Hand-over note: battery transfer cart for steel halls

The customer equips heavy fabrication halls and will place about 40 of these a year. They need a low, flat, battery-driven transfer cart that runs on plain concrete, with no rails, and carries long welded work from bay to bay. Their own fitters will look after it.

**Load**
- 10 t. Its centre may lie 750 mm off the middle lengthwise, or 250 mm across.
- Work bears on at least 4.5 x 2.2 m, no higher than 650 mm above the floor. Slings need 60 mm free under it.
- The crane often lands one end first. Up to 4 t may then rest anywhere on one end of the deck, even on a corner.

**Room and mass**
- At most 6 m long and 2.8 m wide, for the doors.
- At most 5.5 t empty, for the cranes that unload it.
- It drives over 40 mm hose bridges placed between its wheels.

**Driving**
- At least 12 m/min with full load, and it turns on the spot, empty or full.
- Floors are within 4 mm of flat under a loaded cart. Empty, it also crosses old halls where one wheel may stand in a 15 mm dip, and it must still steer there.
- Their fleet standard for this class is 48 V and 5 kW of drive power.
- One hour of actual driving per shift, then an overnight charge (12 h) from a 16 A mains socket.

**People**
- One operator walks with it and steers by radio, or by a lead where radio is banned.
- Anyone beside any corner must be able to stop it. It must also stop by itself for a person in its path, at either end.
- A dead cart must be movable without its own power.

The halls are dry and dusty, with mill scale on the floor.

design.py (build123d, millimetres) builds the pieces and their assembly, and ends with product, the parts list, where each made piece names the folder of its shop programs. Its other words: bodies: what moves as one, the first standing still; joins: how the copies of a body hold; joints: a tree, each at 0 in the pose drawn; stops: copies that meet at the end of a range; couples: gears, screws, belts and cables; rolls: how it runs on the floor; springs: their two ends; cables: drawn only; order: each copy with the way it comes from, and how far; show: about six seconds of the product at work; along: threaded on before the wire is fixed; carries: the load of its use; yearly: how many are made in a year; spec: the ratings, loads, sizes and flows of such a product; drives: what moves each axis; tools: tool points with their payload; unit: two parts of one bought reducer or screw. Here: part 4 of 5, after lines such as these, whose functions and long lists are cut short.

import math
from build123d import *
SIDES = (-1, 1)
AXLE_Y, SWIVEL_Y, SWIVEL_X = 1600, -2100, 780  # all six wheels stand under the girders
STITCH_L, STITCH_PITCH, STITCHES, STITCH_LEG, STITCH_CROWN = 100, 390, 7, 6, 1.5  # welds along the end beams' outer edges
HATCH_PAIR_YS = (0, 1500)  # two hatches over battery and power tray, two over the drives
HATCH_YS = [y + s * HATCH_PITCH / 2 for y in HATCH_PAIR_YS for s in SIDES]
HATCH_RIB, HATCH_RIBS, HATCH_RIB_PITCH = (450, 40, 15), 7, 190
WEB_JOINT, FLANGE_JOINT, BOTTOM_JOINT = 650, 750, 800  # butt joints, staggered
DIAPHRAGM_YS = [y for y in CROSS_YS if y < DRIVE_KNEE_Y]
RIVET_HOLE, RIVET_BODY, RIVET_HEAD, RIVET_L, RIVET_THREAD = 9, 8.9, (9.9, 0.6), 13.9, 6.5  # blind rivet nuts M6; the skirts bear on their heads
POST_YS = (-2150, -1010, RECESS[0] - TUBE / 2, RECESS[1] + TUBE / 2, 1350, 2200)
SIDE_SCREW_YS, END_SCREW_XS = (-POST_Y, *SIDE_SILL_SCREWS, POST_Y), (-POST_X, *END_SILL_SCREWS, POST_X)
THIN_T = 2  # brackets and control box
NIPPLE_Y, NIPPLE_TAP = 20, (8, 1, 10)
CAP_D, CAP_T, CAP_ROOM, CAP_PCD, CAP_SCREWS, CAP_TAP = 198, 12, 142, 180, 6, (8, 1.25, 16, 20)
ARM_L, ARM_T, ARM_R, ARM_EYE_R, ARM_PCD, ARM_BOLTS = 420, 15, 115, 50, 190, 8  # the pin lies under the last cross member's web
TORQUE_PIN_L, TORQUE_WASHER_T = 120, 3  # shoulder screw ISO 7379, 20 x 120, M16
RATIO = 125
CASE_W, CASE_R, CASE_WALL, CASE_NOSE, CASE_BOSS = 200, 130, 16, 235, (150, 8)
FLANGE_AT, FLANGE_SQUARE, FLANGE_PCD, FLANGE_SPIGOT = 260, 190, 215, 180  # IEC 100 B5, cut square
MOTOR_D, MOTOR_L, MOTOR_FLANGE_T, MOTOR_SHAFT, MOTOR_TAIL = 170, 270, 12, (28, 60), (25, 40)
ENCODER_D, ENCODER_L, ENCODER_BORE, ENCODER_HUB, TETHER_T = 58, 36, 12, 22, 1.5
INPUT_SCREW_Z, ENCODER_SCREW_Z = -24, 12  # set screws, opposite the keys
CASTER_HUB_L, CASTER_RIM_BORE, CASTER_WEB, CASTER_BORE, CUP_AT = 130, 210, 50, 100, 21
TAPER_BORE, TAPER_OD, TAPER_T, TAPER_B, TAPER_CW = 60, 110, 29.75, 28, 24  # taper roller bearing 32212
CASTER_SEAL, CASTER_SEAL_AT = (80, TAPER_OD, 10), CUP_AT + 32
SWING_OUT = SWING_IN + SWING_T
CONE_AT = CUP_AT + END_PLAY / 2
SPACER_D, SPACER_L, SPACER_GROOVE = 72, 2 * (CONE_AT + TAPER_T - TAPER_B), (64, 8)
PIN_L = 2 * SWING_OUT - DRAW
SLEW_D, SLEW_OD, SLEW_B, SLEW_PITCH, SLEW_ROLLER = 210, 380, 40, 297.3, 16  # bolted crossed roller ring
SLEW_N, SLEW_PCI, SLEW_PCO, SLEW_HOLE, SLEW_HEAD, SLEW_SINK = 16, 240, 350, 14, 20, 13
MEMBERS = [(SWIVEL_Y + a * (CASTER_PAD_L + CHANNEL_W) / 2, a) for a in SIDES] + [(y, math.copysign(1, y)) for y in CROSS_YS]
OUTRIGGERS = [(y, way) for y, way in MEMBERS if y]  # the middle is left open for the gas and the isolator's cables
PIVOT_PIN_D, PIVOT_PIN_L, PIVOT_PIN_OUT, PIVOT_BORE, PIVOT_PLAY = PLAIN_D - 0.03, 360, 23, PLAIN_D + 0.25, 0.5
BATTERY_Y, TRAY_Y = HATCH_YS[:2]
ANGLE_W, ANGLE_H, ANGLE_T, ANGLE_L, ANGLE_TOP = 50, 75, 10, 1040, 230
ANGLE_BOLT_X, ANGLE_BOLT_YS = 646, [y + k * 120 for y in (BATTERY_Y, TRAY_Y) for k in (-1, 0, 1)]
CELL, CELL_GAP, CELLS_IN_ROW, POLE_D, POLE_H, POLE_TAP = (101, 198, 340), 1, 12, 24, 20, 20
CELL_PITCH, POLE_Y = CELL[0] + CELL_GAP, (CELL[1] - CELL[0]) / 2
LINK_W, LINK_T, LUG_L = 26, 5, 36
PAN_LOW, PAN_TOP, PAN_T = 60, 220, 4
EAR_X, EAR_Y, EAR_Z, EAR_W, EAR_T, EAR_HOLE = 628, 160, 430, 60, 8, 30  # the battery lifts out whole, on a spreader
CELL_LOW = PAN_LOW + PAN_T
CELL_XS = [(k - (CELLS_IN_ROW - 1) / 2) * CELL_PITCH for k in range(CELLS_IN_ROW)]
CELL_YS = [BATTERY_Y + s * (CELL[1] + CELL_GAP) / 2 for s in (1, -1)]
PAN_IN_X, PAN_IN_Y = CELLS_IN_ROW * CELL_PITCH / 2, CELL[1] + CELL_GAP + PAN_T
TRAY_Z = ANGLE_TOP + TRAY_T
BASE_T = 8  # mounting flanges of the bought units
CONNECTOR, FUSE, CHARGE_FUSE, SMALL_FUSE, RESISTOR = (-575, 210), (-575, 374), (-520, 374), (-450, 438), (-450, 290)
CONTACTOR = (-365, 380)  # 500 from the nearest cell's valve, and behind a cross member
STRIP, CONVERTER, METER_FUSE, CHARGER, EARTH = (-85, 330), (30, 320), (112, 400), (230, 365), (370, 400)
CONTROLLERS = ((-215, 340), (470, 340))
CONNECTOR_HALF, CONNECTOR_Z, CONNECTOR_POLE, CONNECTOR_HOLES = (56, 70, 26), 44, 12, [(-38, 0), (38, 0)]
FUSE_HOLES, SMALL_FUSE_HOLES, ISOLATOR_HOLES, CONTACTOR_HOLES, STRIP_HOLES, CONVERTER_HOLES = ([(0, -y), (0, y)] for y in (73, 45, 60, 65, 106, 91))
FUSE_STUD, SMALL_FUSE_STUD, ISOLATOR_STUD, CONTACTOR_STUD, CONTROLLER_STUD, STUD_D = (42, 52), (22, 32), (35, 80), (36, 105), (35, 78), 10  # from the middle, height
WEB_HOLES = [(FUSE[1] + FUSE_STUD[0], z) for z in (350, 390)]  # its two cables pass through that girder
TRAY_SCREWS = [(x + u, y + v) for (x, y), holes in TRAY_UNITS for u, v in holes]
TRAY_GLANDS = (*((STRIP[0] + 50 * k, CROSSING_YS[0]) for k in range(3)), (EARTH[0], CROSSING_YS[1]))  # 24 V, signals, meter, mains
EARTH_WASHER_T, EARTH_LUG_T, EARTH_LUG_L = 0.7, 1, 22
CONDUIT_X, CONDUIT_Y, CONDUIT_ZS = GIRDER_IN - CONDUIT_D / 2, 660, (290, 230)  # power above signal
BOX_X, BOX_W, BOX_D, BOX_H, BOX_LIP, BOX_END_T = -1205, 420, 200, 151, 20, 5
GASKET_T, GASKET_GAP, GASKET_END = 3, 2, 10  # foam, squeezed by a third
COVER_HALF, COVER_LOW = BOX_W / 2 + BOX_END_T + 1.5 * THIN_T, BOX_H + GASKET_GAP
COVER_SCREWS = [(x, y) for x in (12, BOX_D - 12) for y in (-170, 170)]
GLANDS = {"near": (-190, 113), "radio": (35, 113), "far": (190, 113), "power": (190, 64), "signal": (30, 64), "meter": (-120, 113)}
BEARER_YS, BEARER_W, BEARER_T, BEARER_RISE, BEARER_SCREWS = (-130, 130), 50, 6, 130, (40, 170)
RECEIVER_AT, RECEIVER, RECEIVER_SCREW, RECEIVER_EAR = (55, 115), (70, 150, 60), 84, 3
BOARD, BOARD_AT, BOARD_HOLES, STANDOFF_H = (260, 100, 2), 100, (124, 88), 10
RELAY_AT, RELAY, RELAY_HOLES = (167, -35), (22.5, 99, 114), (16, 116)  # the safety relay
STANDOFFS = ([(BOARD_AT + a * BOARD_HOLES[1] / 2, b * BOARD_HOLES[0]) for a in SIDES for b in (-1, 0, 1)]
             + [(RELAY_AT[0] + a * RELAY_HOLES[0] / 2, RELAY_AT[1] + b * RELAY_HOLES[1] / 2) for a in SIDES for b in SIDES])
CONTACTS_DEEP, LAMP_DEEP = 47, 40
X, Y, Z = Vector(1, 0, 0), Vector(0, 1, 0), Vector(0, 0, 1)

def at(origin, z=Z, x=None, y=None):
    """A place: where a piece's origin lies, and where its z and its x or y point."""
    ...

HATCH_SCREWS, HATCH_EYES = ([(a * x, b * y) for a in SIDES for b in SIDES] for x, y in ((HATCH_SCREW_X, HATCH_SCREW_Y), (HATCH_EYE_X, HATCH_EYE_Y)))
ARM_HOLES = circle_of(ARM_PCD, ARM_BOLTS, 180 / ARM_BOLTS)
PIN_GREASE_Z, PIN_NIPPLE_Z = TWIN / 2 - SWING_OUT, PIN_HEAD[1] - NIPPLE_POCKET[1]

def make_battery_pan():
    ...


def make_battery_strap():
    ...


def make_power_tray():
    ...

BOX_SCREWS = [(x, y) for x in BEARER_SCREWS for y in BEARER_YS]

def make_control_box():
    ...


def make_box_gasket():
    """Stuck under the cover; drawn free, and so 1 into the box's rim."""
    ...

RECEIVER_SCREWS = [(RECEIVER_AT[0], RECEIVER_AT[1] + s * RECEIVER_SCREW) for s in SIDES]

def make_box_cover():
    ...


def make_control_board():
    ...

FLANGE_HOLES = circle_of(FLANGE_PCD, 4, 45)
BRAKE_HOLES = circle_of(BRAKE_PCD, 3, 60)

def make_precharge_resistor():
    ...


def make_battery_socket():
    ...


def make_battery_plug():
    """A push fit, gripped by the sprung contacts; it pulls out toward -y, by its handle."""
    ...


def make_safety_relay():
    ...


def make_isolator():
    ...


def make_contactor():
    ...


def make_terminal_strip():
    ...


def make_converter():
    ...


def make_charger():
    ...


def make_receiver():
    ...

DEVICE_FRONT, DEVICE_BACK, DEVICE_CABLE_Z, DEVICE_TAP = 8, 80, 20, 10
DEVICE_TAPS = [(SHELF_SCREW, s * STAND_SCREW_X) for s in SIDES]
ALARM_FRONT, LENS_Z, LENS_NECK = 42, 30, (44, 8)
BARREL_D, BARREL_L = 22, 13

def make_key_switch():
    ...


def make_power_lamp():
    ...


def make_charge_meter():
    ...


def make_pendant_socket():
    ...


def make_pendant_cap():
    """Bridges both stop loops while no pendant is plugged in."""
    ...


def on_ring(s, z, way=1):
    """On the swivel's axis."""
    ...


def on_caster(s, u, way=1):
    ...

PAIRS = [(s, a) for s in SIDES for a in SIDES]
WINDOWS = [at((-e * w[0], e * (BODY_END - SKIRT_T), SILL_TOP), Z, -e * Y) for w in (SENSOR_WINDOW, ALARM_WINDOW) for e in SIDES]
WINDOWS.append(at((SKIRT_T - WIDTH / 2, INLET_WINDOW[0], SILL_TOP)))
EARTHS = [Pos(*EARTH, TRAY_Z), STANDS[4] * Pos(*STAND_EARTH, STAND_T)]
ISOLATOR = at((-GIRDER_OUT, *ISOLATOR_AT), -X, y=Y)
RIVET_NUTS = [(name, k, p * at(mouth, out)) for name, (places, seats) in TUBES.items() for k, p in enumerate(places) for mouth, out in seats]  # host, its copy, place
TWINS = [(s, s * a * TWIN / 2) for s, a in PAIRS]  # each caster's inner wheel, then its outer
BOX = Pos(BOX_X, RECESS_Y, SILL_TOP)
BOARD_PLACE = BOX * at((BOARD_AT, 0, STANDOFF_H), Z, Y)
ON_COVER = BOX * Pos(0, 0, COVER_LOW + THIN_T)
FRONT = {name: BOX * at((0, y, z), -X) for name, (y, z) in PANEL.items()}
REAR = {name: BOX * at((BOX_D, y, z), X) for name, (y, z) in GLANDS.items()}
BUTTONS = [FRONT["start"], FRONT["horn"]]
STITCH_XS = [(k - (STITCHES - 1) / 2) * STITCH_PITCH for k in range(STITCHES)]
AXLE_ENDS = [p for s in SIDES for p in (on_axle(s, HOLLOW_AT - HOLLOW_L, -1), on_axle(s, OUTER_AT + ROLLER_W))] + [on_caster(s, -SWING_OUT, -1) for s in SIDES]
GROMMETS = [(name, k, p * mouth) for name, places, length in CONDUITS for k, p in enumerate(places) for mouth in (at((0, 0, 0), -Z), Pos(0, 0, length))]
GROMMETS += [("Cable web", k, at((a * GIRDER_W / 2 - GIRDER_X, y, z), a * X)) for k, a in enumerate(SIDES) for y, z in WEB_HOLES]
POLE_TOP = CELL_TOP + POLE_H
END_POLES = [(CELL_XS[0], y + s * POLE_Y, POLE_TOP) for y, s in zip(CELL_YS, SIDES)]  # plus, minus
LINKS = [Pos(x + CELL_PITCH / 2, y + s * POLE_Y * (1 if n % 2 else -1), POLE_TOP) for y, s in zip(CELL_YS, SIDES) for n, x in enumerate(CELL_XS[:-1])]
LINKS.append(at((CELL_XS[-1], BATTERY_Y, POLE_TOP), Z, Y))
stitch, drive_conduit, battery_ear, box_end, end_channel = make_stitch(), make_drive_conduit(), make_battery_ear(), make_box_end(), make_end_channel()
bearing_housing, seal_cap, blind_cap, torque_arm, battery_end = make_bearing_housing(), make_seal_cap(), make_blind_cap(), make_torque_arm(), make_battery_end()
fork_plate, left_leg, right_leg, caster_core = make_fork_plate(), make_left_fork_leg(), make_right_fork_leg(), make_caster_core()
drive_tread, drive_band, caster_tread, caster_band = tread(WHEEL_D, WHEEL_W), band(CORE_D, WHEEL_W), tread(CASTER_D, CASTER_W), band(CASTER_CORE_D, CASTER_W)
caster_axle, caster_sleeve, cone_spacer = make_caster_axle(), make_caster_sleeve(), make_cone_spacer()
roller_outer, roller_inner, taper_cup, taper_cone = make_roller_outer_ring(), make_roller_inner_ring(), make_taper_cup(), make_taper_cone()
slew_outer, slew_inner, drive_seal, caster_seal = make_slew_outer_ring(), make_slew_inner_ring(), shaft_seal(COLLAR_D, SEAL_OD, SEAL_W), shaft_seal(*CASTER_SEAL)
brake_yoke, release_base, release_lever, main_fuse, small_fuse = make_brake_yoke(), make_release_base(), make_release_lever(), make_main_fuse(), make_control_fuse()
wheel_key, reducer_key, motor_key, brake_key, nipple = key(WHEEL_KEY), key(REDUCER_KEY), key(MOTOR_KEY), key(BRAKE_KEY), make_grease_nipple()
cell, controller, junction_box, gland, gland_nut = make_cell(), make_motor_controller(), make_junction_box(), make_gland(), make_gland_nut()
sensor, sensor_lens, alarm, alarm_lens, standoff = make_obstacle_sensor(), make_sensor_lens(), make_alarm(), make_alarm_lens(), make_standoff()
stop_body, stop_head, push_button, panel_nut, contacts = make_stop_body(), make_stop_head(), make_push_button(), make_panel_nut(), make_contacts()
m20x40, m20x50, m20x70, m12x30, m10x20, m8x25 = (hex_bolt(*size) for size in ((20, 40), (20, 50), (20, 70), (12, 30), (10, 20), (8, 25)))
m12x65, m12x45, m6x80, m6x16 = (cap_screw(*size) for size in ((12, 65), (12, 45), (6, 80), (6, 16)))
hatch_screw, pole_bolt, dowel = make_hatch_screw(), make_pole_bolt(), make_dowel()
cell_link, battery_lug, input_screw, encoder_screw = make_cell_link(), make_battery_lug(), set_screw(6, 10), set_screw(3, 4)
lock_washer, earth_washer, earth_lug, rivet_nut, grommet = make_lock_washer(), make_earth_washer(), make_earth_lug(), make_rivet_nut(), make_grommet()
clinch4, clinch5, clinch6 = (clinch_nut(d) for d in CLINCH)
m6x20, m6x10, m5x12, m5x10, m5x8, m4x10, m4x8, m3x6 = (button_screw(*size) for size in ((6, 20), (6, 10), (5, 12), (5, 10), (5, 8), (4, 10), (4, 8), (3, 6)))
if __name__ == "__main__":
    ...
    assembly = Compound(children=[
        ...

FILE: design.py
        *[on_caster(s, SWING_OUT) * caster_axle for s in SIDES],  # Caster axle
        *[on_caster(s, SWING_OUT + PIN_NIPPLE_Z) * nipple for s in SIDES],  # Axle nipple
        *[on_caster(s, u) * caster_core for s, u in TWINS],  # Caster core
        *[on_caster(s, u) * caster_tread for s, u in TWINS],  # Caster tread
        *[on_caster(s, u) * caster_band for s, u in TWINS],  # Caster band
        *[on_caster(s, u + a * CUP_AT, a) * taper_cup for s, u in TWINS for a in SIDES],  # Taper bearing cup
        *[on_caster(s, u + a * CONE_AT, a) * taper_cone for s, u in TWINS for a in SIDES],  # Taper bearing cone
        *[on_caster(s, u - SPACER_L / 2) * cone_spacer for s, u in TWINS],  # Cone spacer
        *[on_caster(s, u + a * (CONE_AT + TAPER_T), a) * caster_sleeve for s, u in TWINS for a in SIDES],  # Caster sleeve
        *[on_caster(s, u + a * CASTER_SEAL_AT, a) * caster_seal for s, u in TWINS for a in SIDES],  # Caster seal

        at((0, BATTERY_Y, PAN_LOW), Z, Y) * make_battery_pan(),  # Battery pan-1
        *[at((s * PAN_IN_X, BATTERY_Y, PAN_LOW), Z, s * X) * battery_end for s in SIDES],  # Battery end
        *[at((s * EAR_X - EAR_T / 2, BATTERY_Y + b * EAR_Y, EAR_Z), X, Y) * battery_ear for s, b in PAIRS],  # Battery ear
        *[Pos(x, y, CELL_LOW) * cell for y in CELL_YS for x in CELL_XS],  # Cell
        *[p * cell_link for p in LINKS],  # Cell link
        *[Pos(*p) * battery_lug for p in END_POLES],  # Battery lug
        *[Pos(x, y + s * POLE_Y, POLE_TOP + LINK_T) * pole_bolt for y in CELL_YS for x in CELL_XS for s in SIDES],  # Pole bolt
        Pos(0, BATTERY_Y, ANGLE_TOP + PAN_T) * make_battery_strap(),  # Battery strap-1
        *[Pos(s * ANGLE_BOLT_X, y, ANGLE_TOP + PAN_T * (2 if y == BATTERY_Y else 1)) * m10x20 for s in SIDES for y in ANGLE_BOLT_YS[:3]],  # Battery bolt
        at((0, TRAY_Y, ANGLE_TOP), Z, Y) * make_power_tray(),  # Power tray-1
        *[Pos(s * ANGLE_BOLT_X, y, TRAY_Z) * m10x20 for s in SIDES for y in ANGLE_BOLT_YS[3:]],  # Tray bolt
        Pos(*CONNECTOR, TRAY_Z) * make_battery_socket(),  # Battery socket-1
        Pos(*CONNECTOR, TRAY_Z) * make_battery_plug(),  # Battery plug-1
        Pos(*FUSE, TRAY_Z) * main_fuse,  # Main fuse-1
        Pos(*CHARGE_FUSE, TRAY_Z) * main_fuse,  # Charger fuse-1
        Pos(*RESISTOR, TRAY_Z) * make_precharge_resistor(),  # Precharge resistor-1
        Pos(*SMALL_FUSE, TRAY_Z) * small_fuse,  # Control fuse-1
        Pos(*METER_FUSE, TRAY_Z) * small_fuse,  # Meter fuse-1
        ISOLATOR * make_isolator(),  # Isolator-1
        *[ISOLATOR * Pos(x, y, BASE_T) * m6x16 for x, y in ISOLATOR_HOLES],  # Isolator screw
        Pos(*CONTACTOR, TRAY_Z) * make_contactor(),  # Contactor-1
        Pos(*STRIP, TRAY_Z) * make_terminal_strip(),  # Terminal strip-1
        Pos(*CONVERTER, TRAY_Z) * make_converter(),  # Converter-1
        Pos(*CHARGER, TRAY_Z) * make_charger(),  # Charger-1
        *[Pos(*p, TRAY_Z) * controller for p in CONTROLLERS],  # Motor controller
        *[Pos(*p, TRAY_Z + BASE_T) * m6x16 for p in TRAY_SCREWS],  # Unit screw
        *[at((*p, ANGLE_TOP), -Z) * clinch6 for p in (*TRAY_SCREWS, EARTH)],  # Tray nut
        *[p * earth_washer for p in EARTHS],  # Earth lock washer
        *[p * Pos(0, 0, EARTH_WASHER_T) * earth_lug for p in EARTHS],  # Earth lug
        *[p * Pos(0, 0, EARTH_WASHER_T + EARTH_LUG_T) * m6x10 for p in EARTHS],  # Earth screw
        *[Pos(*p, TRAY_Z) * gland for p in TRAY_GLANDS],  # Gland
        *[Pos(*p, ANGLE_TOP + THIN_T) * gland_nut for p in TRAY_GLANDS],  # Gland nut

        BOX * make_control_box(),  # Control box-1
        *[BOX * at((0, b * (BOX_W + BOX_END_T) / 2 + BOX_END_T / 2, 0), -Y) * box_end for b in SIDES],  # Box end
        BOX * at((BOX_D / 2, 0, COVER_LOW), Z, Y) * make_box_cover(),  # Box cover-1
        BOX * Pos(BOX_D / 2, 0, COVER_LOW - GASKET_T) * make_box_gasket(),  # Box gasket-1
        *[ON_COVER * Pos(x, y) * m4x10 for x, y in COVER_SCREWS],  # Cover screw
        *[BOX * Pos(x, y, THIN_T) * clinch5 for x, y in BOX_SCREWS],  # Box nut
        *[BOX * at((x, y, BOX_H - THIN_T), -Z) * clinch4 for x, y in COVER_SCREWS],  # Cover nut
        *[BOX * at((x, y, COVER_LOW), -Z) * clinch4 for x, y in RECEIVER_SCREWS],  # Receiver nut
        *[BOX * at((x, y, -BEARER_T), -Z) * m5x12 for x, y in BOX_SCREWS],  # Box screw
        *[BOX * Pos(x, y) * standoff for x, y in STANDOFFS],  # Standoff
        BOARD_PLACE * make_control_board(),  # Control board-1
        BOX * Pos(*RELAY_AT, STANDOFF_H) * make_safety_relay(),  # Safety relay-1
        *[BOX * Pos(x, y, STANDOFF_H + BOARD[2]) * m3x6 for x, y in STANDOFFS],  # Board screw
        ON_COVER * Pos(*RECEIVER_AT) * make_receiver(),  # Radio receiver-1
        *[ON_COVER * Pos(x, y, RECEIVER_EAR) * m4x8 for x, y in RECEIVER_SCREWS],  # Receiver screw
        FRONT["key"] * make_key_switch(),  # Key switch-1
        FRONT["key"] * panel_nut,  # Key switch nut-1
        FRONT["key"] * contacts,  # Key switch contacts-1
        *[p * push_button for p in BUTTONS],  # Push button
        *[p * panel_nut for p in BUTTONS],  # Push button nut
        *[p * contacts for p in BUTTONS],  # Push button contacts
        FRONT["lamp"] * make_power_lamp(),  # Power lamp-1
        FRONT["lamp"] * panel_nut,  # Power lamp nut-1
        FRONT["meter"] * make_charge_meter(),  # Charge meter-1
        FRONT["meter"] * panel_nut,  # Charge meter nut-1
        FRONT["socket"] * make_pendant_socket(),  # Pendant socket-1
        FRONT["socket"] * make_pendant_cap(),  # Pendant cap-1
        FRONT["socket"] * panel_nut,  # Pendant socket nut-1
        *[p * gland for p in REAR.values()],  # Gland
        *[p * gland_nut for p in REAR.values()],  # Gland nut
    ])


# ================================================================ pieces
S235, S355, C45, ALLOY, CAST = "mild steel S235", "structural steel S355", "steel C45", "alloy steel 42CrMo4", "cast steel"
YELLOW, GREY, BLUE, OILED = "#f8c000 paint", "#45484f paint", "#1c78e8 paint", "blackened steel"
BLACK, LIGHT = "black plastic", "light grey plastic"


def made(material, finish, *names):
    return {name: {"folder": name.lower().replace(" ", "_"), "material": material, "finish": finish} for name in names}


def standard(size, *names):
    return {name: {"bought": size, "finish": "zinc steel"} for name in names}


def unit(bought, material, *parts):
    """parts: (name, finish, grams, threads)."""
    return {name: {"bought": bought, "material": material, "finish": finish, "grams": grams, **({"threads": threads[0]} if threads else {})}
            for name, finish, grams, *threads in parts}


def thread(d, pitch, start, end, male=False):
    return {"male": male, "d": d, "pitch": pitch, "from": list(start), "to": list(end)}


BARREL = [thread(BARREL_D, 1.5, (0, 0, -BARREL_L), (0, 0, -0.5), True)]
LONG_BARREL = [thread(BARREL_D, 1.5, (0, 0, -LAMP_DEEP), (0, 0, -0.5), True)]
BARREL_NUT = [thread(BARREL_D, 1.5, (0, 0, -THIN_T - 6), (0, 0, -THIN_T))]
DEVICE_THREADS = [thread(4, 0.7, (x, y, 0), (x, y, DEVICE_TAP)) for x, y in DEVICE_TAPS]
LENS_THREAD = (LENS_NECK[0], 1.5, (ALARM_FRONT, 0, LENS_Z), (ALARM_FRONT + LENS_NECK[1], 0, LENS_Z))
CAP_THREAD = (24, 1, (0, 0, 8), (0, 0, 18))
NIPPLE_THREAD = [thread(8, 1, (0, 0, -5.5), (0, 0, 0), True)]
DRIVE_TYRE = "press-on tyre 400 x 220, cast polyurethane 95 Shore A on a steel band for a rim of 350, 7500 kg"
CASTER_TYRE = "press-on tyre 300 x 130, cast polyurethane 95 Shore A on a steel band for a rim of 250, 3900 kg"

PIECES = {
    **made(S235, YELLOW, "Middle flange", "End flange", "Drive flange", "Middle web", "Cable web", "Drive web", "Caster web", "Diaphragm", "Drive rib", "Nose flange",
           "Bottom flange", "Drive knee", "Caster knee", "Tail flange", "Gas duct", "Drive pad", "Gusset", "Shear key", "Caster pad", "Cross member", "Outrigger",
           "End channel", "Side channel", "Vent channel", "Tow pad", "Foot stub", "Lifting lug", "Torque lug", "Support angle", "Deck plate", "Drive deck plate", "Hatch", "Hatch rib",
           "Load beam", "Beam cap", "Caster skirt", "Drive skirt", "Vent skirt", "Inlet skirt", "Long skirt", "Sensor cover", "Alarm cover"),
    **made(S235, GREY, "Corner post", "Post", "Seam post", "Side sill", "End sill", "Corner foot", "Drive conduit", "Short conduit", "Long conduit", "Stand", "Inlet stand", "Bearer",
           "Torque arm", "Pin keeper", "Swivel pad", "Fork plate", "Battery pan", "Battery end", "Battery ear", "Battery strap", "Control box", "Box end", "Box cover"),
    **made(S355, GREY, "Left fork leg", "Right fork leg", "Swing arm", "Spring seat"), **made("spring steel", GREY, "Caster spring"),
    **made(S235, "zinc steel", "Power tray", "Inlet bracket"),
    "Sensor bracket": {"folder": "bracket", "material": S235, "finish": "light grey paint"},
    "Alarm bracket": {"folder": "bracket", "material": S235, "finish": BLUE},
    **made("rubber", "#57565c rubber", "Narrow mat", "Wide mat", "Side lip", "End lip"),
    **made("foam", "black rubber", "Box gasket"),
    **made("PA12", "#1c78e8 plastic", "Stop pocket"),
    **made(CAST, GREY, "Drive core", "Caster core", "Bearing housing"),
    **made(ALLOY, "ground steel", "Drive axle", "Caster axle", "Pivot pin"), **made(C45, "ground steel", "Cone spacer"),
    **made(C45, OILED, "Drive sleeve", "Caster sleeve", "Pivot spacer", "Spring guide", "End washer", "Seal cap", "Blind cap"),
    **made("FR4", "green", "Control board"),

    # The running gear's bolts are class 10.9. They and all its screws are set with thread locker, and the bearing caps with flange sealant.
    # The end bolts are tightened to 200 N m only: their washers bear at the rim, and stand clear of the shaft.
    **standard("ISO4017 M20x40", "End bolt"), **standard("ISO4017 M20x50", "Foot bolt"), **standard("ISO2338 16x32", "Housing dowel", "Pad dowel"),
    **standard("ISO4017 M20x70", "Guide bolt"), **standard("ISO7089 M16", "Torque washer"), **standard("ISO7040 M16", "Torque nut"), **standard("ISO4017 M12x30", "Arm bolt", "Motor bolt", "Keeper bolt"),
    **standard("ISO4017 M10x20", "Battery bolt", "Tray bolt"), **standard("ISO4017 M8x25", "Cap bolt"), **standard("ISO4762 M12x65", "Ring screw"),
    **standard("ISO4762 M12x45", "Fork screw"), **standard("ISO4762 M6x80", "Brake screw"), **standard("ISO4762 M6x16", "Unit screw", "Isolator screw", "Release screw"),
    **standard("ISO10642 M10x25", "Hatch screw"), **standard("ISO7380 M6x20", "Skirt screw", "Junction screw"),
    **standard("ISO7380 M6x10", "Earth screw"), **standard("ISO7380 M5x10", "Pocket screw"), **standard("ISO7380 M5x12", "Box screw"), **standard("ISO7380 M5x8", "Bracket screw"),
    **standard("ISO7380 M4x10", "Device screw", "Cover screw"), **standard("ISO7380 M4x8", "Receiver screw"), **standard("ISO7380 M3x6", "Board screw"),
    **standard("ISO4026 M6x10", "Input set screw"), **standard("ISO4026 M3x4", "Encoder set screw"), **standard("STANDOFF M3x10", "Standoff"),
    **standard("CLINCH M4", "Cover nut", "Receiver nut"), **standard("CLINCH M5", "Box nut", "Pocket nut"), **standard("CLINCH M6", "Tray nut"),
    **unit("shoulder screw 20 x 120, M16, ISO 7379, 12.9", "steel", ("Torque bolt", "blackened steel", 400, [thread(16, 2, (0, 0, -TORQUE_PIN_L - 22), (0, 0, -TORQUE_PIN_L), True)])),
    **unit("MAG filler wire G3Si1, laid as a stitch 100 long", "steel", ("Stitch weld", YELLOW, 20)),
    **unit("blind rivet nut M6, reduced head, sheet 0.5-3, steel", "zinc steel", ("Rivet nut", "zinc steel", 3.4, [thread(6, 1, (0, 0, RIVET_THREAD - RIVET_L), (0, 0, -RIVET_L))])),
    **unit("push-in cable grommet for a 28 bore, EPDM", "rubber", ("Grommet", "black rubber", 3.5)),
    **unit("spring lock washer M20, DIN 127 B, 20.2 x 33.6 x 4", "spring steel", ("Lock washer", "zinc steel", 15.6)),
    **unit("serrated lock washer for M6", "spring steel", ("Earth lock washer", "zinc steel", 0.4)),
    **unit("crimped ring lug 4 mm2 for M6", "copper", ("Earth lug", "tinned copper", 2)),
    **unit("parallel key DIN6885 A 25 x 14 x 140, steel C45", C45, ("Wheel key", "bright steel", 370)),
    **unit("parallel key DIN6885 A 20 x 12 x 160, steel C45", C45, ("Reducer key", "bright steel", 293)),
    **unit("parallel key DIN6885 A 8 x 7 x 50, steel C45", C45, ("Motor key", "bright steel", 21)),
    **unit("parallel key DIN6885 A 8 x 7 x 20, steel C45", C45, ("Brake key", "bright steel", 8)),
    **unit("straight cone-head grease nipple with a fine M8 thread", "zinc steel", *((f"{name} nipple", "zinc steel", 4.4, NIPPLE_THREAD) for name in ("Housing", "Axle", "Swivel"))),
    **unit("spherical roller bearing 22218, 90 x 160 x 40, static 375 kN", "bearing steel 100Cr6",
           ("Roller bearing outer ring", "ground steel", 1200), ("Roller bearing inner ring", "ground steel", 2200)),
    **unit("taper roller bearing 32212, 60 x 110 x 29.75", "bearing steel 100Cr6", ("Taper bearing cup", "ground steel", 380), ("Taper bearing cone", "ground steel", 770)),
    **unit("bolted crossed roller bearing 210 x 380 x 40, rings counterbored from opposite faces, static 281 kN", "bearing steel",
           ("Swivel outer ring", "ground steel", 12000, [thread(*NIPPLE_TAP[:2], (SLEW_OD / 2, 0, SLEW_B / 2), (SLEW_OD / 2 - NIPPLE_TAP[2], 0, SLEW_B / 2))]),
           ("Swivel inner ring", "ground steel", 9000)),
    **unit("spherical plain bearing GE 50, 50 x 75 x 35, PTFE lined, sealed", "bearing steel 100Cr6",
           ("Pivot bearing outer ring", "ground steel", 260), ("Pivot bearing inner ring", "ground steel", 300)),
    **unit(DRIVE_TYRE, "polyurethane", ("Drive tread", "#8a4a2c rubber", 6500)), **unit(DRIVE_TYRE, "steel", ("Drive band", "bright steel", 9900)),
    **unit(CASTER_TYRE, "polyurethane", ("Caster tread", "#8a4a2c rubber", 2750)), **unit(CASTER_TYRE, "steel", ("Caster band", "bright steel", 4100)),
    **unit("rotary shaft seal 105 x 130 x 12, type A, nbr", "rubber", ("Housing seal", "black rubber", 110), ("Cap seal", "black rubber", 110)),
    **unit("rotary shaft seal 80 x 110 x 10, type A, nbr", "rubber", ("Caster seal", "black rubber", 85)),
    **unit("bonded bush 20 x 60 x 80, rubber between steel sleeves", "steel", ("Arm bush", "black rubber", 640)),
    **unit(f"shaft-mounted bevel-helical reducer, three stages, {RATIO}:1, 3000 N m rated, twice that briefly, hollow shaft 70", "cast iron and hardened steel",
           ("Reducer case", "#2f5f8f paint", 56000, [thread(12, 1.75, (x, y, -CASE_W / 2), (x, y, 22 - CASE_W / 2)) for x, y in ARM_HOLES]
            + [thread(12, 1.75, (-FLANGE_AT, y, z), (18 - FLANGE_AT, y, z)) for y, z in FLANGE_HOLES]),
           ("Reducer output", "ground steel", 24000), ("Reducer input", "ground steel", 2000, [thread(6, 1, (-25, 0, INPUT_SCREW_Z), (-14, 0, INPUT_SCREW_Z))])),
    **unit("brushless DC traction motor 48 V 2.5 kW, 1500 rpm, 15.9 N m, with keyed plug", "steel, copper and aluminium",
           ("Motor stator", "black paint", 21000, [thread(6, 1, (x, y, MOTOR_L), (x, y, MOTOR_L - 18)) for x, y in BRAKE_HOLES]), ("Motor rotor", "ground steel", 9000)),
    **unit("spring-applied brake 32 N m, 24 V, bore 25, with flange, keyed plug and hand release for a Bowden cable", S235,
           ("Brake body", "zinc steel", 5200), ("Brake rotor", "black linings", 415), ("Brake yoke", "zinc steel", 200)),
    **unit("over-centre hand brake lever with Bowden cable and two-pole switch", "steel", ("Release base", "zinc steel", 600), ("Release lever", "red paint", 200)),
    **unit("hollow-shaft encoder 58, bore 12, 1024 lines with commutation tracks, 5 V", "aluminium", ("Encoder body", "aluminium", 200),
           ("Encoder hub", "ground steel", 50, [thread(3, 0.5, (-ENCODER_HUB / 2, 0, ENCODER_SCREW_Z), (-ENCODER_BORE / 2, 0, ENCODER_SCREW_Z))])),
    **unit("lead-acid gel traction cell 5 PzV, 2 V 275 Ah", "PP",
           ("Cell", "#3f9b48 plastic", 19500, [thread(10, 1.5, (0, s * POLE_Y, CELL[2] + POLE_H), (0, s * POLE_Y, CELL[2] + POLE_H - POLE_TAP)) for s in SIDES])),
    **unit("insulated copper cell connector 50 mm2, holes at 102", "copper", ("Cell link", "black rubber", 110)),
    **unit("tubular cable lug 50 mm2 for M10, moulded over with rubber", "copper", ("Battery lug", "black rubber", 50)),
    **unit("battery pole screw M10 x 20 with insulated head and sealing lip", "steel", ("Pole bolt", BLACK, 24, [thread(10, 1.5, (0, 0, -POLE_TAP), (0, 0, 0), True)])),
    **unit("two-pole battery connector 175 A, 280 A briefly, for 50 mm2, with handle", "PC", ("Battery socket", LIGHT, 220), ("Battery plug", LIGHT, 240)),
    **unit("fuse 50 A 80 V DC in its holder", "bakelite", ("Charger fuse", BLACK, 280)),
    **unit("precharge resistor 100 ohm 50 W, aluminium housed", "aluminium", ("Precharge resistor", "aluminium", 110)),
    **unit("fuse 250 A 80 V DC in its holder", "bakelite", ("Main fuse", BLACK, 300)),
    **unit("fuse 10 A 80 V DC in its holder", "bakelite", ("Control fuse", BLACK, 60)),
    **unit("fuse 1 A 80 V DC in its holder", "bakelite", ("Meter fuse", BLACK, 60)),
    **unit("battery isolator switch 250 A 48 V, with insulating boots", "bakelite", ("Isolator", "red plastic", 550)),
    **unit("DC contactor 250 A 48 V, coil 24 V 12 W, with mirror contact", "bakelite", ("Contactor", BLACK, 1300)),
    **unit("terminal strip, 24 ways, 20 A", "PA6", ("Terminal strip", LIGHT, 350)),
    **unit("isolated DC converter 48 V to 24 V, 240 W, short-circuit proof", "aluminium", ("Converter", "aluminium", 800)),
    **unit("sealed automatic charger, mains to 48 V 35 A, fused, with drive interlock", "aluminium", ("Charger", "black paint", 4200)),
    **unit("brushless motor controller 48 V, 80 A rated, 160 A peak, with enable input", "aluminium", ("Motor controller", "aluminium", 2600)),
    **unit("junction box IP65 with 16 terminals", "PC", ("Junction box", LIGHT, 180)),
    **unit("two-channel safety relay 24 V, guided contacts 6 A, cross-fault check, monitored reset", "PA6", ("Safety relay", "#e8c020 plastic", 200)),
    **unit("radio remote receiver 24 V with two stop relays", "PC", ("Radio receiver", "#f0502a plastic", 450)),
    **unit("laser obstacle sensor 24 V, 0.3 to 3 m", "PC", ("Obstacle sensor", BLACK, 150, DEVICE_THREADS), ("Sensor lens", "red plastic", 3)),
    **unit("LED sound and light alarm 24 V 4 W", "PC", ("Alarm", LIGHT, 160, [*DEVICE_THREADS, thread(*LENS_THREAD)]),
           ("Alarm lens", "#7a1016 plastic", 30, [thread(*LENS_THREAD, True)])),
    **unit("enclosed appliance inlet IEC 60320 C20, 16 A", "PC", ("Charging inlet", "white plastic", 80, DEVICE_THREADS)),
    **unit("emergency stop button 22 mm, 40 mm head, twist release, 2 NC", "PA6", ("Stop body", BLACK, 14, BARREL), ("Stop head", "red plastic", 14),
           ("Stop nut", LIGHT, 4, BARREL_NUT), ("Stop contacts", LIGHT, 28)),
    **unit("off-radio-pendant key switch for a 22 mm hole, with two double contact blocks", "PA6", ("Key switch", "chrome", 36, BARREL), ("Key switch nut", LIGHT, 4, BARREL_NUT),
           ("Key switch contacts", LIGHT, 28)),
    **unit("metal push button for a 22 mm hole, with two contact blocks", "PA6", ("Push button", "chrome", 15, BARREL), ("Push button nut", LIGHT, 4, BARREL_NUT),
           ("Push button contacts", LIGHT, 28)),
    **unit("signal lamp 22 mm, LED, 24 V AC/DC, screw terminals", "PC", ("Power lamp", BLACK, 18, LONG_BARREL), ("Power lamp nut", LIGHT, 4, BARREL_NUT)),
    **unit("battery charge meter 48 V for a 22 mm hole, with a volt-free low-charge contact", "PC", ("Charge meter", BLACK, 35, LONG_BARREL), ("Charge meter nut", LIGHT, 4, BARREL_NUT)),
    **unit("circular panel socket 22 mm, 12 pins, with bridging cap, for the pendant", "zinc", ("Pendant socket", "chrome", 45, [*LONG_BARREL, thread(*CAP_THREAD, True)]),
           ("Pendant cap", "chrome", 20, [thread(*CAP_THREAD)]), ("Pendant socket nut", "chrome", 9, BARREL_NUT)),
    **unit("cable gland M20 x 1.5, cable 7 to 13 mm, nylon, IP68", "PA6", ("Gland", LIGHT, 12, [thread(20, 1.5, (0, 0, 0), (0, 0, -8), True)]),
           ("Gland nut", LIGHT, 2, [thread(20, 1.5, (0, 0, -THIN_T), (0, 0, -THIN_T - 6))])),
}


# ================================================================ bodies, joins and order; k is 0 on the left and 1 on the right
HANDS, TWIN_NAMES = ("left", "right"), ("inner", "outer")


def one(name, k=0):
    return f"{name}-{k + 1}"


def some(name, count, k=0, skip=0):
    """The k-th set of so many copies."""
    return [one(name, skip + k * count + i) for i in range(count)]


def each(k, *names):
    return [one(name, k) for name in names]


def join(kind, copy, *others):
    return [[copy, other, kind] for other in others]


def web_at(k, i, y):
    """i is 0 for a girder's web toward -x, 1 toward +x."""
    return one(("Cable web", "Middle web")[k], i) if abs(y) < WEB_JOINT else one("Drive web" if y > 0 else "Caster web", 2 * k + i)


def deck_at(k, y):
    return one("Drive deck plate" if y > 0 else "Deck plate", k)


EDGES = ("Side channel-1", "Vent channel-1")
LEGS = ("Left fork leg", "Right fork leg")


def guide_fixing(k, lower):
    """What holds a spring guide to its fork plate, or what closes its lower end."""
    return [one("End washer", len(AXLE_ENDS) + k)] * lower + [one("Lock washer", len(AXLE_ENDS) + 2 * k + lower), one("Guide bolt", 2 * k + lower)]


def bodies(k):
    hand = HANDS[k]
    return {
        f"{hand} drive wheel": each(k, "Drive axle", "Drive core", "Drive tread", "Drive band", "Wheel key", "Reducer key", "Reducer output")
        + [c for name in ("Drive sleeve", "Roller bearing inner ring", "End washer", "Lock washer", "End bolt") for c in some(name, 2, k)],
        f"{hand} rotor": each(k, "Motor rotor", "Motor key", "Brake key", "Brake rotor", "Encoder hub", "Reducer input", "Encoder set screw", "Input set screw"),
        f"{hand} yoke": each(k, "Brake yoke"), f"{hand} lever": each(k, "Release lever"),
        f"{hand} fork": each(k, "Swivel inner ring", "Fork plate", *LEGS, "Spring guide", "Caster spring") + guide_fixing(k, 0) + guide_fixing(k, 1)
        + some("Fork screw", SLEW_N, k) + some("Pivot bearing outer ring", 2, k),
        f"{hand} swing": each(k, "Spring seat", "Pivot pin", "Pin keeper", "Caster axle", "Axle nipple") + each(4 + k, "End washer", "Lock washer", "End bolt")
        + [c for name in ("Swing arm", "Pivot bearing inner ring", "Pivot spacer", "Keeper bolt", "Cone spacer") for c in some(name, 2, k)]
        + some("Taper bearing cone", 4, k) + some("Caster sleeve", 4, k),
        **{f"{hand} {twin} wheel": each(n, "Caster core", "Caster tread", "Caster band") + some("Taper bearing cup", 2, n) + some("Caster seal", 2, n)
           for n, twin in enumerate(TWIN_NAMES, 2 * k)},
    }

def frame_welds(k):
    """MAG butt welds, and fillets with legs of 10 at the wheels' pads and 7 elsewhere; the deck and the load beams are stitch welded."""
    decks = each(k, "Deck plate", "Drive deck plate")
    welds = join("weld", one("Middle flange", k), *each(k, "End flange", "Drive flange")) + join("weld", one("Bottom flange", k), *each(k, "Drive knee", "Caster knee"))
    for i in (0, 1):
        middle, drive, caster = (web_at(k, i, y) for y in (0, AXLE_Y, SWIVEL_Y))
        welds += join("weld", middle, drive, caster, *each(k, "Middle flange", "Bottom flange"))
        welds += join("weld", drive, *each(k, "Drive flange", "Drive knee", "Tail flange", "Drive pad"), *some("Gusset", 2, 2 * k + i), *some("Drive rib", 2, k), "End channel-2")
        welds += join("weld", caster, *each(k, "End flange", "Caster knee", "Caster pad", "Nose flange"), "End channel-1")
        welds += [[d, web_at(k, i, y), "weld"] for d, y in zip(some("Diaphragm", len(DIAPHRAGM_YS), k), DIAPHRAGM_YS)]
    welds += join("weld", one("Gas duct", k), "Middle flange-2", *some("Middle web", 2))
    welds += join("weld", one("Drive pad", k), *each(k, "Drive knee", "Tail flange"), *some("Gusset", 4, k), *some("Shear key", 4, k))
    welds += join("weld", one("Caster pad", k), *each(k, "Caster knee", "Nose flange"), *some("Cross member", 2), *some("Outrigger", len(OUTRIGGERS), k)[:2])
    welds += join("weld", one("Nose flange", k), "End channel-1")
    welds += join("weld", one("Drive flange", k), *some("Drive rib", 2, k), decks[1]) + join("weld", one("End flange", k), decks[0])
    for member, (y, _) in zip(some("Cross member", len(MEMBERS)), MEMBERS):
        welds += join("weld", member, web_at(k, 1 - k, y), *[deck_at(k, y)] * (y not in HATCH_PAIR_YS))
    for member, (y, _) in zip(some("Outrigger", len(OUTRIGGERS), k), OUTRIGGERS):
        welds += join("weld", member, web_at(k, k, y), EDGES[k], deck_at(k, y))
    welds += join("weld", EDGES[k], *some("End channel", 2), *some("Lifting lug", 2, k), one("Foot stub", k), *decks)
    welds += join("weld", *each(k, "End channel", "Tow pad")) + join("weld", one("Corner post", 2 * k), one("Corner foot", k))
    welds += join("weld", one("Cross member", len(MEMBERS) - 1), *some("Torque lug", 2, k))
    welds += join("weld", web_at(k, 1 - k, 0), one("Support angle", k)) + join("weld", web_at(k, 1 - k, CONDUIT_Y), *some("Drive conduit", 2, k))
    welds += join("weld", *decks) + join("weld", *some(("Deck plate", "Drive deck plate")[k], 2))
    for e in (0, 1):
        welds += join("weld", decks[e], one("End channel", e), *some("Load beam", 2, e))
        welds += join("weld", one("Corner post", 2 * k + e), EDGES[k], one("Side sill", k), one("End sill", e))
    for bead, x in zip(some("Stitch weld", STITCHES, k), STITCH_XS):
        welds += join("weld", bead, one("Load beam", 3 * k), deck_at(int(x > 0), SIDES[k]))
    for p in some("Post", len(POST_YS), k) + some("Seam post", 2, k):
        welds += join("weld", p, EDGES[k], one("Side sill", k))
    for p in some("Post", 2, k, 2 * len(POST_YS)) + [one("Seam post", 4 + k)]:
        welds += join("weld", p, *each(k, "End channel", "End sill"))
    welds += join("weld", one("End sill", k), one("Stand", k), one("Stand", 2 + k), *some("Short conduit", 2, k, 2))
    welds += join("weld", "Side sill-1", one("Long conduit", k), one("Bearer", k)) + join("weld", one("Bearer", k), web_at(0, 0, 0))
    return welds + join("weld", one("Short conduit", k), "Bottom flange-1")


def gear_joins(k):
    return (join("press", one("Drive band", k), one("Drive core", k))
            + join("press", one("Drive axle", k), one("Drive core", k), *some("Roller bearing inner ring", 2, k))
            + [j for i in (2 * k, 2 * k + 1) for j in join("press", one("Bearing housing", i), *each(i, "Housing seal", "Housing dowel"))]
            + join("press", one("Cap seal", k), one("Seal cap", k)) + join("press", one("Arm bush", k), one("Torque arm", k))
            + join("press", *each(k, "Caster pad", "Pad dowel")) + join("weld", *each(k, "Fork plate", *LEGS)) + join("weld", one("Spring seat", k), *some("Swing arm", 2, k))
            + [[leg, bearing, "press"] for leg, bearing in zip(each(k, *LEGS), some("Pivot bearing outer ring", 2, k))])


def twin_joins(n):
    return join("press", one("Caster core", n), one("Caster band", n), *some("Taper bearing cup", 2, n), *some("Caster seal", 2, n))


def seated(name, hosts, kind):
    return [[one(name, n), one(host, k), kind] for n, (host, k, _) in enumerate(hosts)]


def pocket_skirt(n):
    return one(("Caster skirt", "Drive skirt")[n % 2], n // 2)


JOINS = (frame_welds(0) + frame_welds(1) + gear_joins(0) + gear_joins(1) + [j for n in range(len(TWINS)) for j in twin_joins(n)]
         + [[one(f"{name} lip", k), one(f"{name} sill", k), "glue"] for name in ("Side", "End") for k in (0, 1)]
         + join("weld", "Side sill-1", "Inlet stand-1") + seated("Rivet nut", RIVET_NUTS, "crimp") + seated("Grommet", GROMMETS, "press")
         + [j for n in range(4) for j in join("press", pocket_skirt(n), *some("Pocket nut", 4, n))]
         + join("press", "Power tray-1", *some("Tray nut", len(TRAY_SCREWS) + 1)) + join("press", "Box cover-1", *some("Receiver nut", 2))
         + [[c, one("Load beam", n), "weld"] for n in range(4) for c in some("Beam cap", 2, n)]
         + join("weld", "Battery pan-1", *some("Battery end", 2)) + join("press", "Control box-1", *some("Standoff", len(STANDOFFS)), *some("Box nut", 4), *some("Cover nut", 4))
         + [j for n in range(len(HATCH_YS)) for j in join("weld", one("Hatch", n), *some("Hatch rib", HATCH_RIBS, n))]
         + [j for n in (0, 1) for j in join("weld", one("Battery end", n), *some("Battery ear", 2, n))]
         + join("weld", "Control box-1", *some("Box end", 2)) + join("glue", "Box gasket-1", "Box cover-1") + join("press", "Battery plug-1", "Battery socket-1")
         + join("glue", "Narrow mat-1", *some("Deck plate", 2)) + join("glue", "Wide mat-1", *some("Deck plate", 2))
         + join("rests", "Narrow mat-2", "Hatch-1", *some("Deck plate", 2)) + join("rests", "Wide mat-2", *some("Hatch", 2), *some("Drive deck plate", 2))
         + join("rests", "Narrow mat-3", *some("Hatch", 2, 1), *some("Drive deck plate", 2)) + join("rests", "Wide mat-3", "Hatch-4", *some("Drive deck plate", 2)))


def put(copies, way=None, travel=0):
    step = {"put": [copies] if isinstance(copies, str) else copies}
    return {**step, "from": list(way), "travel": travel} if way else step


def seat_steps(name, hosts):
    """One step for each way that they face."""
    facing = lambda way: [one(name, n) for n, (_, _, p) in enumerate(hosts) if p.z_axis.direction.dot(way) > 0.5]
    return [put(facing(way), way, 20) for way in (-X, X, -Y, Y)]


def girder_steps(k):
    """Welded upside down, on its top flange."""
    s = SIDES[k]
    return [{"group": f"{HANDS[k]} girder", "steps": [
        put(one("Middle flange", k)), put(each(k, "End flange", "Drive flange"), -Z, 30), *[put(some("Gas duct", 2), -Z, 100)] * k,
        put([web_at(k, i, 0) for i in (0, 1)], -Z, 120), put(some("Drive web", 2, k), -Z, 340), put(some("Caster web", 2, k), -Z, 340),
        put(some("Diaphragm", len(DIAPHRAGM_YS), k) + some("Drive rib", 2, k) + [one("Caster pad", k)], -Z, 340),
        put(one("Bottom flange", k), -Z, 40), put(each(k, "Drive knee", "Caster knee", "Tail flange", "Nose flange"), -Z, 280), put(one("Drive pad", k), -Z, 280),
        put(some("Gusset", 4, k), Z, 180), put(some("Shear key", 4, k), -Z, 180), put(one("Support angle", k), -s * X, 130), put(some("Drive conduit", 2, k), -s * X, 130)]}]


def end_steps(n, out):
    return [put(one("End washer", n), out, 30), put(one("Lock washer", n), out, 30), put(one("End bolt", n), out, 60)]


def drive_steps(k):
    hand, out = HANDS[k], SIDES[k] * X
    inner, outer = 2 * k, 2 * k + 1
    sealed = lambda i, way: {"group": f"housing {i + 1}", "steps": [put(one("Bearing housing", i)), put(one("Housing seal", i), way, 80),
                                                                    put(one("Housing nipple", i), way.X * Y, 90), put(one("Housing dowel", i), Z, 30)]}
    bearing = lambda i: each(i, "Roller bearing outer ring", "Roller bearing inner ring")
    return [
        {"group": f"{hand} drive wheel", "steps": [put(one("Drive core", k)), put(each(k, "Drive tread", "Drive band"), out, 190)]},
        sealed(inner, -out), sealed(outer, out),
        {"group": f"{hand} seal cap", "steps": [put(one("Seal cap", k)), put(one("Cap seal", k), out, 40)]},
        {"group": f"{hand} torque arm", "steps": [put(one("Torque arm", k)), put(one("Arm bush", k), out, 70)]},
        {"group": f"{hand} motor", "steps": [
            put(each(k, "Motor stator", "Motor rotor")), put(each(k, "Motor key", "Brake key"), out, 150), put(each(k, "Brake body", "Brake rotor", "Brake yoke"), -Y, 110),
            put(each(k, "Encoder body", "Encoder hub"), -Y, 50), put(some("Brake screw", 3, k), -Y, 130), put(one("Encoder set screw", k), -out, 80)]},
        {"group": f"{hand} drive", "steps": [
            put(one("Drive axle", k)), put(one("Wheel key", k), Y, 40), put(f"@{hand} drive wheel", out, 270), put(one("Drive sleeve", outer), out, 90),
            put(f"@housing {outer + 1}", out, 80), put(bearing(outer), out, 70), *end_steps(outer, out),
            put(one("Blind cap", k), out, 40), put(some("Cap bolt", CAP_SCREWS, outer), out, 50),
            put(f"@housing {inner + 1}", -out, 340), put(bearing(inner), -out, 330), put(one("Drive sleeve", inner), -out, 290), put(f"@{hand} seal cap", -out, 290),
            put(some("Cap bolt", CAP_SCREWS, inner), -out, 290), put(one("Reducer key", k), Y, 200),
            put(each(k, "Reducer case", "Reducer output", "Reducer input"), -out, 260), put(f"@{hand} torque arm", -out, 50), put(some("Arm bolt", ARM_BOLTS, k), -out, 60),
            *end_steps(inner, -out), put(f"@{hand} motor", -Y, 80), put(some("Motor bolt", 4, k), -Y, 60),
            put(one("Input set screw", k), -out, 130)]},
        put(f"@{hand} drive", -Z, 380), put(some("Foot bolt", 4, k), -Z, 330), put(one("Torque bolt", k), -out, 160),
        put(one("Torque washer", k), out, 50), put(one("Torque nut", k), out, 50),
        put(each(k, "Release base", "Release lever"), -Z, 300), put(some("Release screw", 2, k), -Z, 300)]


def twin_group(n):
    bearing = lambda i: each(2 * n + i, "Taper bearing cup", "Taper bearing cone")
    return {"group": f"caster wheel {n + 1}", "steps": [
        put(one("Caster core", n)), put(each(n, "Caster tread", "Caster band"), X, 110), put(bearing(0), -X, 60), put(one("Cone spacer", n), X, 70), put(bearing(1), X, 60),
        *(put(one(name, 2 * n + i), a * X, 30) for name in ("Caster seal", "Caster sleeve") for i, a in enumerate(SIDES))]}


def caster_steps(k):
    """The fork goes on first, while the ring's screws can all be reached."""
    hand, twins = HANDS[k], (2 * k, 2 * k + 1)
    bearings = [put(each(n, "Pivot bearing outer ring", "Pivot bearing inner ring"), a * X, 50) for n, a in zip(twins, SIDES)]
    return [
        {"group": f"{hand} fork", "steps": [
            put(one("Fork plate", k)), put(each(k, *LEGS), -Z, 30), *bearings, put(one("Spring guide", k), -Z, 230), *(put(c, Z, 80) for c in guide_fixing(k, 0)),
            put(each(k, "Swivel outer ring", "Swivel inner ring"), Z, 40), put(some("Fork screw", SLEW_N, k), Z, 70),
            put(one("Swivel nipple", k), on_ring(SIDES[k], 0).x_axis.direction, 30)]}, *map(twin_group, twins),
        {"group": f"{hand} swing", "steps": [
            put(one("Spring seat", k)), *(put(one("Swing arm", n), a * X, 30) for n, a in zip(twins, SIDES)), *(put(f"@caster wheel {n + 1}", Y, 220) for n in twins),
            put(one("Caster axle", k), X, PIN_L + 10), *end_steps(4 + k, -X), put(one("Axle nipple", k), X, 60)]},
        put(one("Pad dowel", k), -Z, 380), put(one("Swivel pad", k), -Z, 380), put(f"@{hand} fork", -Z, 380), put(some("Ring screw", SLEW_N, k), -Z, 380),
        put(one("Caster spring", k), -Z, 280), put(f"@{hand} swing", -Z, 280), put(some("Pivot spacer", 2, k), -Z, 200), put(one("Pivot pin", k), X, PIVOT_PIN_L),
        put(one("Pin keeper", k), Y, 30), put(some("Keeper bolt", 2, k), X, 40), *(put(c, -Z, 160) for c in guide_fixing(k, 1))]


def hatch_steps(n):
    return [{"group": f"hatch {n + 1}", "steps": [put(one("Hatch", n)), put(some("Hatch rib", HATCH_RIBS, n), -Z, 30)]}, put(f"@hatch {n + 1}", Z, 150)]


def panel_steps(out, body, nut, *others):
    return [put(body, out, 60), put(nut, -out, 50), *(put(c, -out, 30) for c in others)]


def stop_steps(n, out):
    return panel_steps(out, each(n, "Stop body", "Stop head"), *each(n, "Stop nut", "Stop contacts"))


def window_steps(n, holder, parts):
    inward = WINDOWS[n].x_axis.direction
    return [{"group": f"window {n + 1}", "steps": [put(holder), put(parts, Z, 20), put(some("Device screw", 2, n), -Z, 40)]},
            put(f"@window {n + 1}", -inward, 110), put(some("Bracket screw", 2, n), -inward, 30)]


def skirt_steps(k):
    out, steps, ends = SIDES[k] * X, [], (2 * k, 2 * k + 1)
    for n in ends:
        steps.append({"group": f"stop {n + 1}", "steps": [put(one("Stop pocket", n)), *stop_steps(n, out)]})
        steps.append({"group": f"end skirt {n + 1}", "steps": [put(pocket_skirt(n)), put(some("Pocket nut", 4, n), -out, 10)]})
    return steps + [*(put(f"@end skirt {n + 1}", out, 30) for n in ends), put(["Long skirt-1"] if k else ["Vent skirt-1", "Inlet skirt-1"], out, 30),
                    put(some("Skirt screw", 2 * len(SIDE_SCREW_YS), k), out, 30), *(put(f"@stop {n + 1}", out, 100) for n in ends), put(some("Pocket screw", 8, k), out, 30)]


def earth_steps(n, out, travel):
    return [put(c, out, travel) for c in each(n, "Earth lock washer", "Earth lug", "Earth screw")]


def cover_steps(e):
    out = SIDES[e] * Y
    return [put(each(e, "Sensor cover", "Alarm cover"), out, 30), put(some("Skirt screw", 2 * len(END_SCREW_XS), e, 4 * len(SIDE_SCREW_YS)), out, 30)]


ORDER = [
    *girder_steps(0), *girder_steps(1),
    put("@left girder"), put(some("Short conduit", 2), -Z, 40), put(some("Cross member", len(MEMBERS)), Z, 340), put("@right girder", X, 160),
    put(some("Outrigger", 2 * len(OUTRIGGERS)), Z, 160), put("End channel-1", -Y, 80), put("End channel-2", Y, 80),
    put(EDGES[0], -X, 30), put(EDGES[1], X, 30), put(some("Lifting lug", 2, 0), -X, 80), put(some("Lifting lug", 2, 1), X, 80),
    put("Foot stub-1", -X, 80), put("Foot stub-2", X, 80), put("Tow pad-1", Y, 100), put("Tow pad-2", -Y, 100),
    put(some("Torque lug", 4), -Z, 330), *(put(c, Z, 30) for c in some("Deck plate", 2) + some("Drive deck plate", 2)), put(some("Load beam", 4), Z, 30),
    put(some("Beam cap", 8), Z, 100), *(put(some("Stitch weld", STITCHES, k), e * Y, 20) for k, e in enumerate(SIDES)),
    put(some("Corner post", 4) + some("Post", 2 * len(POST_YS) + 4) + some("Seam post", 6), -Z, 250),
    put(some("Side sill", 2), -Z, 60), put(some("End sill", 2), -Z, 60), put(some("Corner foot", 2), -Z, 60),
    put(some("Long conduit", 2) + some("Short conduit", 4, 0, 2) + some("Bearer", 2), -Z, 190),
    put(["Stand-1", "Stand-3"], -Y, 40), put(["Stand-2", "Stand-4"], Y, 40), put("Inlet stand-1", -X, 40),
    *seat_steps("Rivet nut", RIVET_NUTS), *seat_steps("Grommet", GROMMETS), *earth_steps(1, X, 40), put("Isolator-1", -X, 100), put(some("Isolator screw", 2), -X, 110),
    *drive_steps(0), *drive_steps(1), *caster_steps(0), *caster_steps(1),
    {"group": "box cover", "steps": [put("Box cover-1"), put(some("Receiver nut", 2), -Z, 20), put("Box gasket-1", -Z, 170)]},
    {"group": "control box", "steps": [
        put("Control box-1"), put(some("Standoff", len(STANDOFFS)), -Z, 20), put(some("Box nut", 4), Z, 160), put(some("Cover nut", 4), -Z, 20),
        put("Box end-1", -Y, 20), put("Box end-2", Y, 20),
        put(["Control board-1", "Safety relay-1"], Z, 160), put(some("Board screw", len(STANDOFFS)), Z, 160),
        *stop_steps(4, -X), *panel_steps(-X, *each(0, "Key switch", "Key switch nut", "Key switch contacts")),
        *panel_steps(-X, *(some(name, 2) for name in ("Push button", "Push button nut", "Push button contacts"))),
        *(step for name in ("Power lamp", "Charge meter") for step in panel_steps(-X, one(name), one(f"{name} nut"))),
        *panel_steps(-X, each(0, "Pendant socket", "Pendant cap"), "Pendant socket nut-1"),
        *panel_steps(X, *(some(name, len(GLANDS), 0, len(TRAY_GLANDS)) for name in ("Gland", "Gland nut"))),
        put("@box cover", Z, 170), put(some("Cover screw", 4), Z, 20), put("Radio receiver-1", Z, 20), put(some("Receiver screw", 2), Z, 80)]},
    put("@control box", -X, 300), put(some("Box screw", 4), -Z, 60),
    *(step for e in (0, 1) for step in (put(one("Junction box", e), -Z, 60), put(some("Junction screw", 2, e), -SIDES[e] * Y, 70))),
    *(step for e in (0, 1) for step in window_steps(e, one("Sensor bracket", e), each(e, "Obstacle sensor", "Sensor lens"))),
    *(step for e in (0, 1) for step in window_steps(2 + e, one("Alarm bracket", e), each(e, "Alarm", "Alarm lens"))),
    *window_steps(4, "Inlet bracket-1", "Charging inlet-1"),
    {"group": "power tray", "steps": [
        put("Power tray-1"), put(some("Tray nut", len(TRAY_SCREWS) + 1), -Z, 20), *panel_steps(Z, *(some(name, len(TRAY_GLANDS)) for name in ("Gland", "Gland nut"))),
        put(each(0, "Main fuse", "Charger fuse", "Control fuse", "Meter fuse", "Precharge resistor", "Contactor", "Terminal strip", "Converter", "Charger") + some("Motor controller", 2), Z, 40),
        put(each(0, "Battery socket", "Battery plug"), Z, 120),
        put(some("Unit screw", len(TRAY_SCREWS)), Z, 130), *earth_steps(0, Z, 130)]},
    put("@power tray", Z, 360), put(some("Tray bolt", 6), Z, 380),
    {"group": "battery pan", "steps": [put("Battery pan-1"), put("Battery end-1", -X, 30), put("Battery end-2", X, 30), put(some("Battery ear", 4), Z, 30)]},
    put("@battery pan", Z, 530), put(some("Cell", 2 * CELLS_IN_ROW), Z, 530), put("Battery strap-1", Z, 360), put(some("Battery bolt", 6), Z, 380),
    put(some("Cell link", len(LINKS)) + some("Battery lug", 2), Z, 170), put(some("Pole bolt", 4 * CELLS_IN_ROW), Z, 180),
    *(step for n in range(len(HATCH_YS)) for step in hatch_steps(n)), put(some("Hatch screw", len(HATCH_YS) * len(HATCH_SCREWS)), Z, 120),
    put(some("Narrow mat", 3) + some("Wide mat", 3), Z, 100),
    *skirt_steps(0), *skirt_steps(1), *cover_steps(0), *cover_steps(1), put(some("Side lip", 2), -Z, 60), put(some("End lip", 2), -Z, 60),
]


# ================================================================ cables
BEND = 3.4  # bend radius, in cable diameters
RED, DARK, SIGNAL, ORANGE = "red rubber", "black rubber", "grey plastic", "orange plastic"


def cable(d, finish, *corners):
    """A cable on the frame from corner to corner, each corner rounded."""
    points = [Vector(c) for c in corners]
    ways = [(b - a).normalized() for a, b in zip(points, points[1:])]
    through = [(points[0], ways[0])]
    for corner, before, after in zip(points[1:], ways, ways[1:]):
        back = BEND * d * math.tan(math.radians(before.get_angle(after) / 2))
        through += [(corner - before * back, before), (corner + after * back, after)]
    through.append((points[-1], ways[-1]))
    return {"d": d, "finish": finish, "through": [["frame", [round(v, 1) for v in p], [round(v, 3) for v in way]] for p, way in through]}


def arch(d, finish, start, end, z):
    return cable(d, finish, start, (start[0], start[1], z), (end[0], end[1], z), end)


def spot(place, *point):
    return tuple((place * Pos(*point)).position)


def terminal(centre, x, y, z):
    """On a unit of the power tray."""
    return (centre[0] + x, centre[1] + y, TRAY_Z + z)


def studs(centre, stud):
    return [terminal(centre, 0, s * stud[0], stud[1]) for s in SIDES]


def beside(stud, way):
    """A second lug, under the first."""
    return Vector(stud) + way * STUD_D / 2 - Z * 8


def connector_pole(s, y):
    """s is 1 for plus."""
    return Vector(terminal(CONNECTOR, s * CONNECTOR_POLE, y, CONNECTOR_Z))


def battery_cables():
    """From the end poles under the cross member to the plug; from the socket to the fuse and the first controller."""
    cables, half = [], CONNECTOR_HALF[1] / 2
    for pole, s, finish, lane in zip(END_POLES, (1, -1), (RED, DARK), (-643, -659)):
        lug, plug = Vector(pole) - X * LUG_L + Z * LINK_T / 2, connector_pole(s, -3 * half)
        cables.append(cable(12, finish, lug, (lane, lug.Y, lug.Z), (lane, -155, lug.Z), (lane, -60, plug.Z), (plug.X, 40, plug.Z), plug))
    minus = connector_pole(-1, half)
    return cables + [cable(12, RED, connector_pole(1, half), beside(FUSE_IN, -Y)),
                     cable(12, DARK, minus, minus + Y * 45, (minus.X, minus.Y + 45, 375), (-260, 235, 375), (*MINUS[0][:2], 375), MINUS[0])]


def isolator_cable(k, end):
    """Up from a stud of the isolator, and through the girder."""
    y, z = WEB_HOLES[k]
    start = Vector(spot(ISOLATOR, 0, -SIDES[k] * ISOLATOR_STUD[0], ISOLATOR_STUD[1] - 8)) + Z * STUD_D / 2
    return cable(12, RED, start, (start.X, start.Y, z), (start.X, y, z), (end[0], y, z), end)
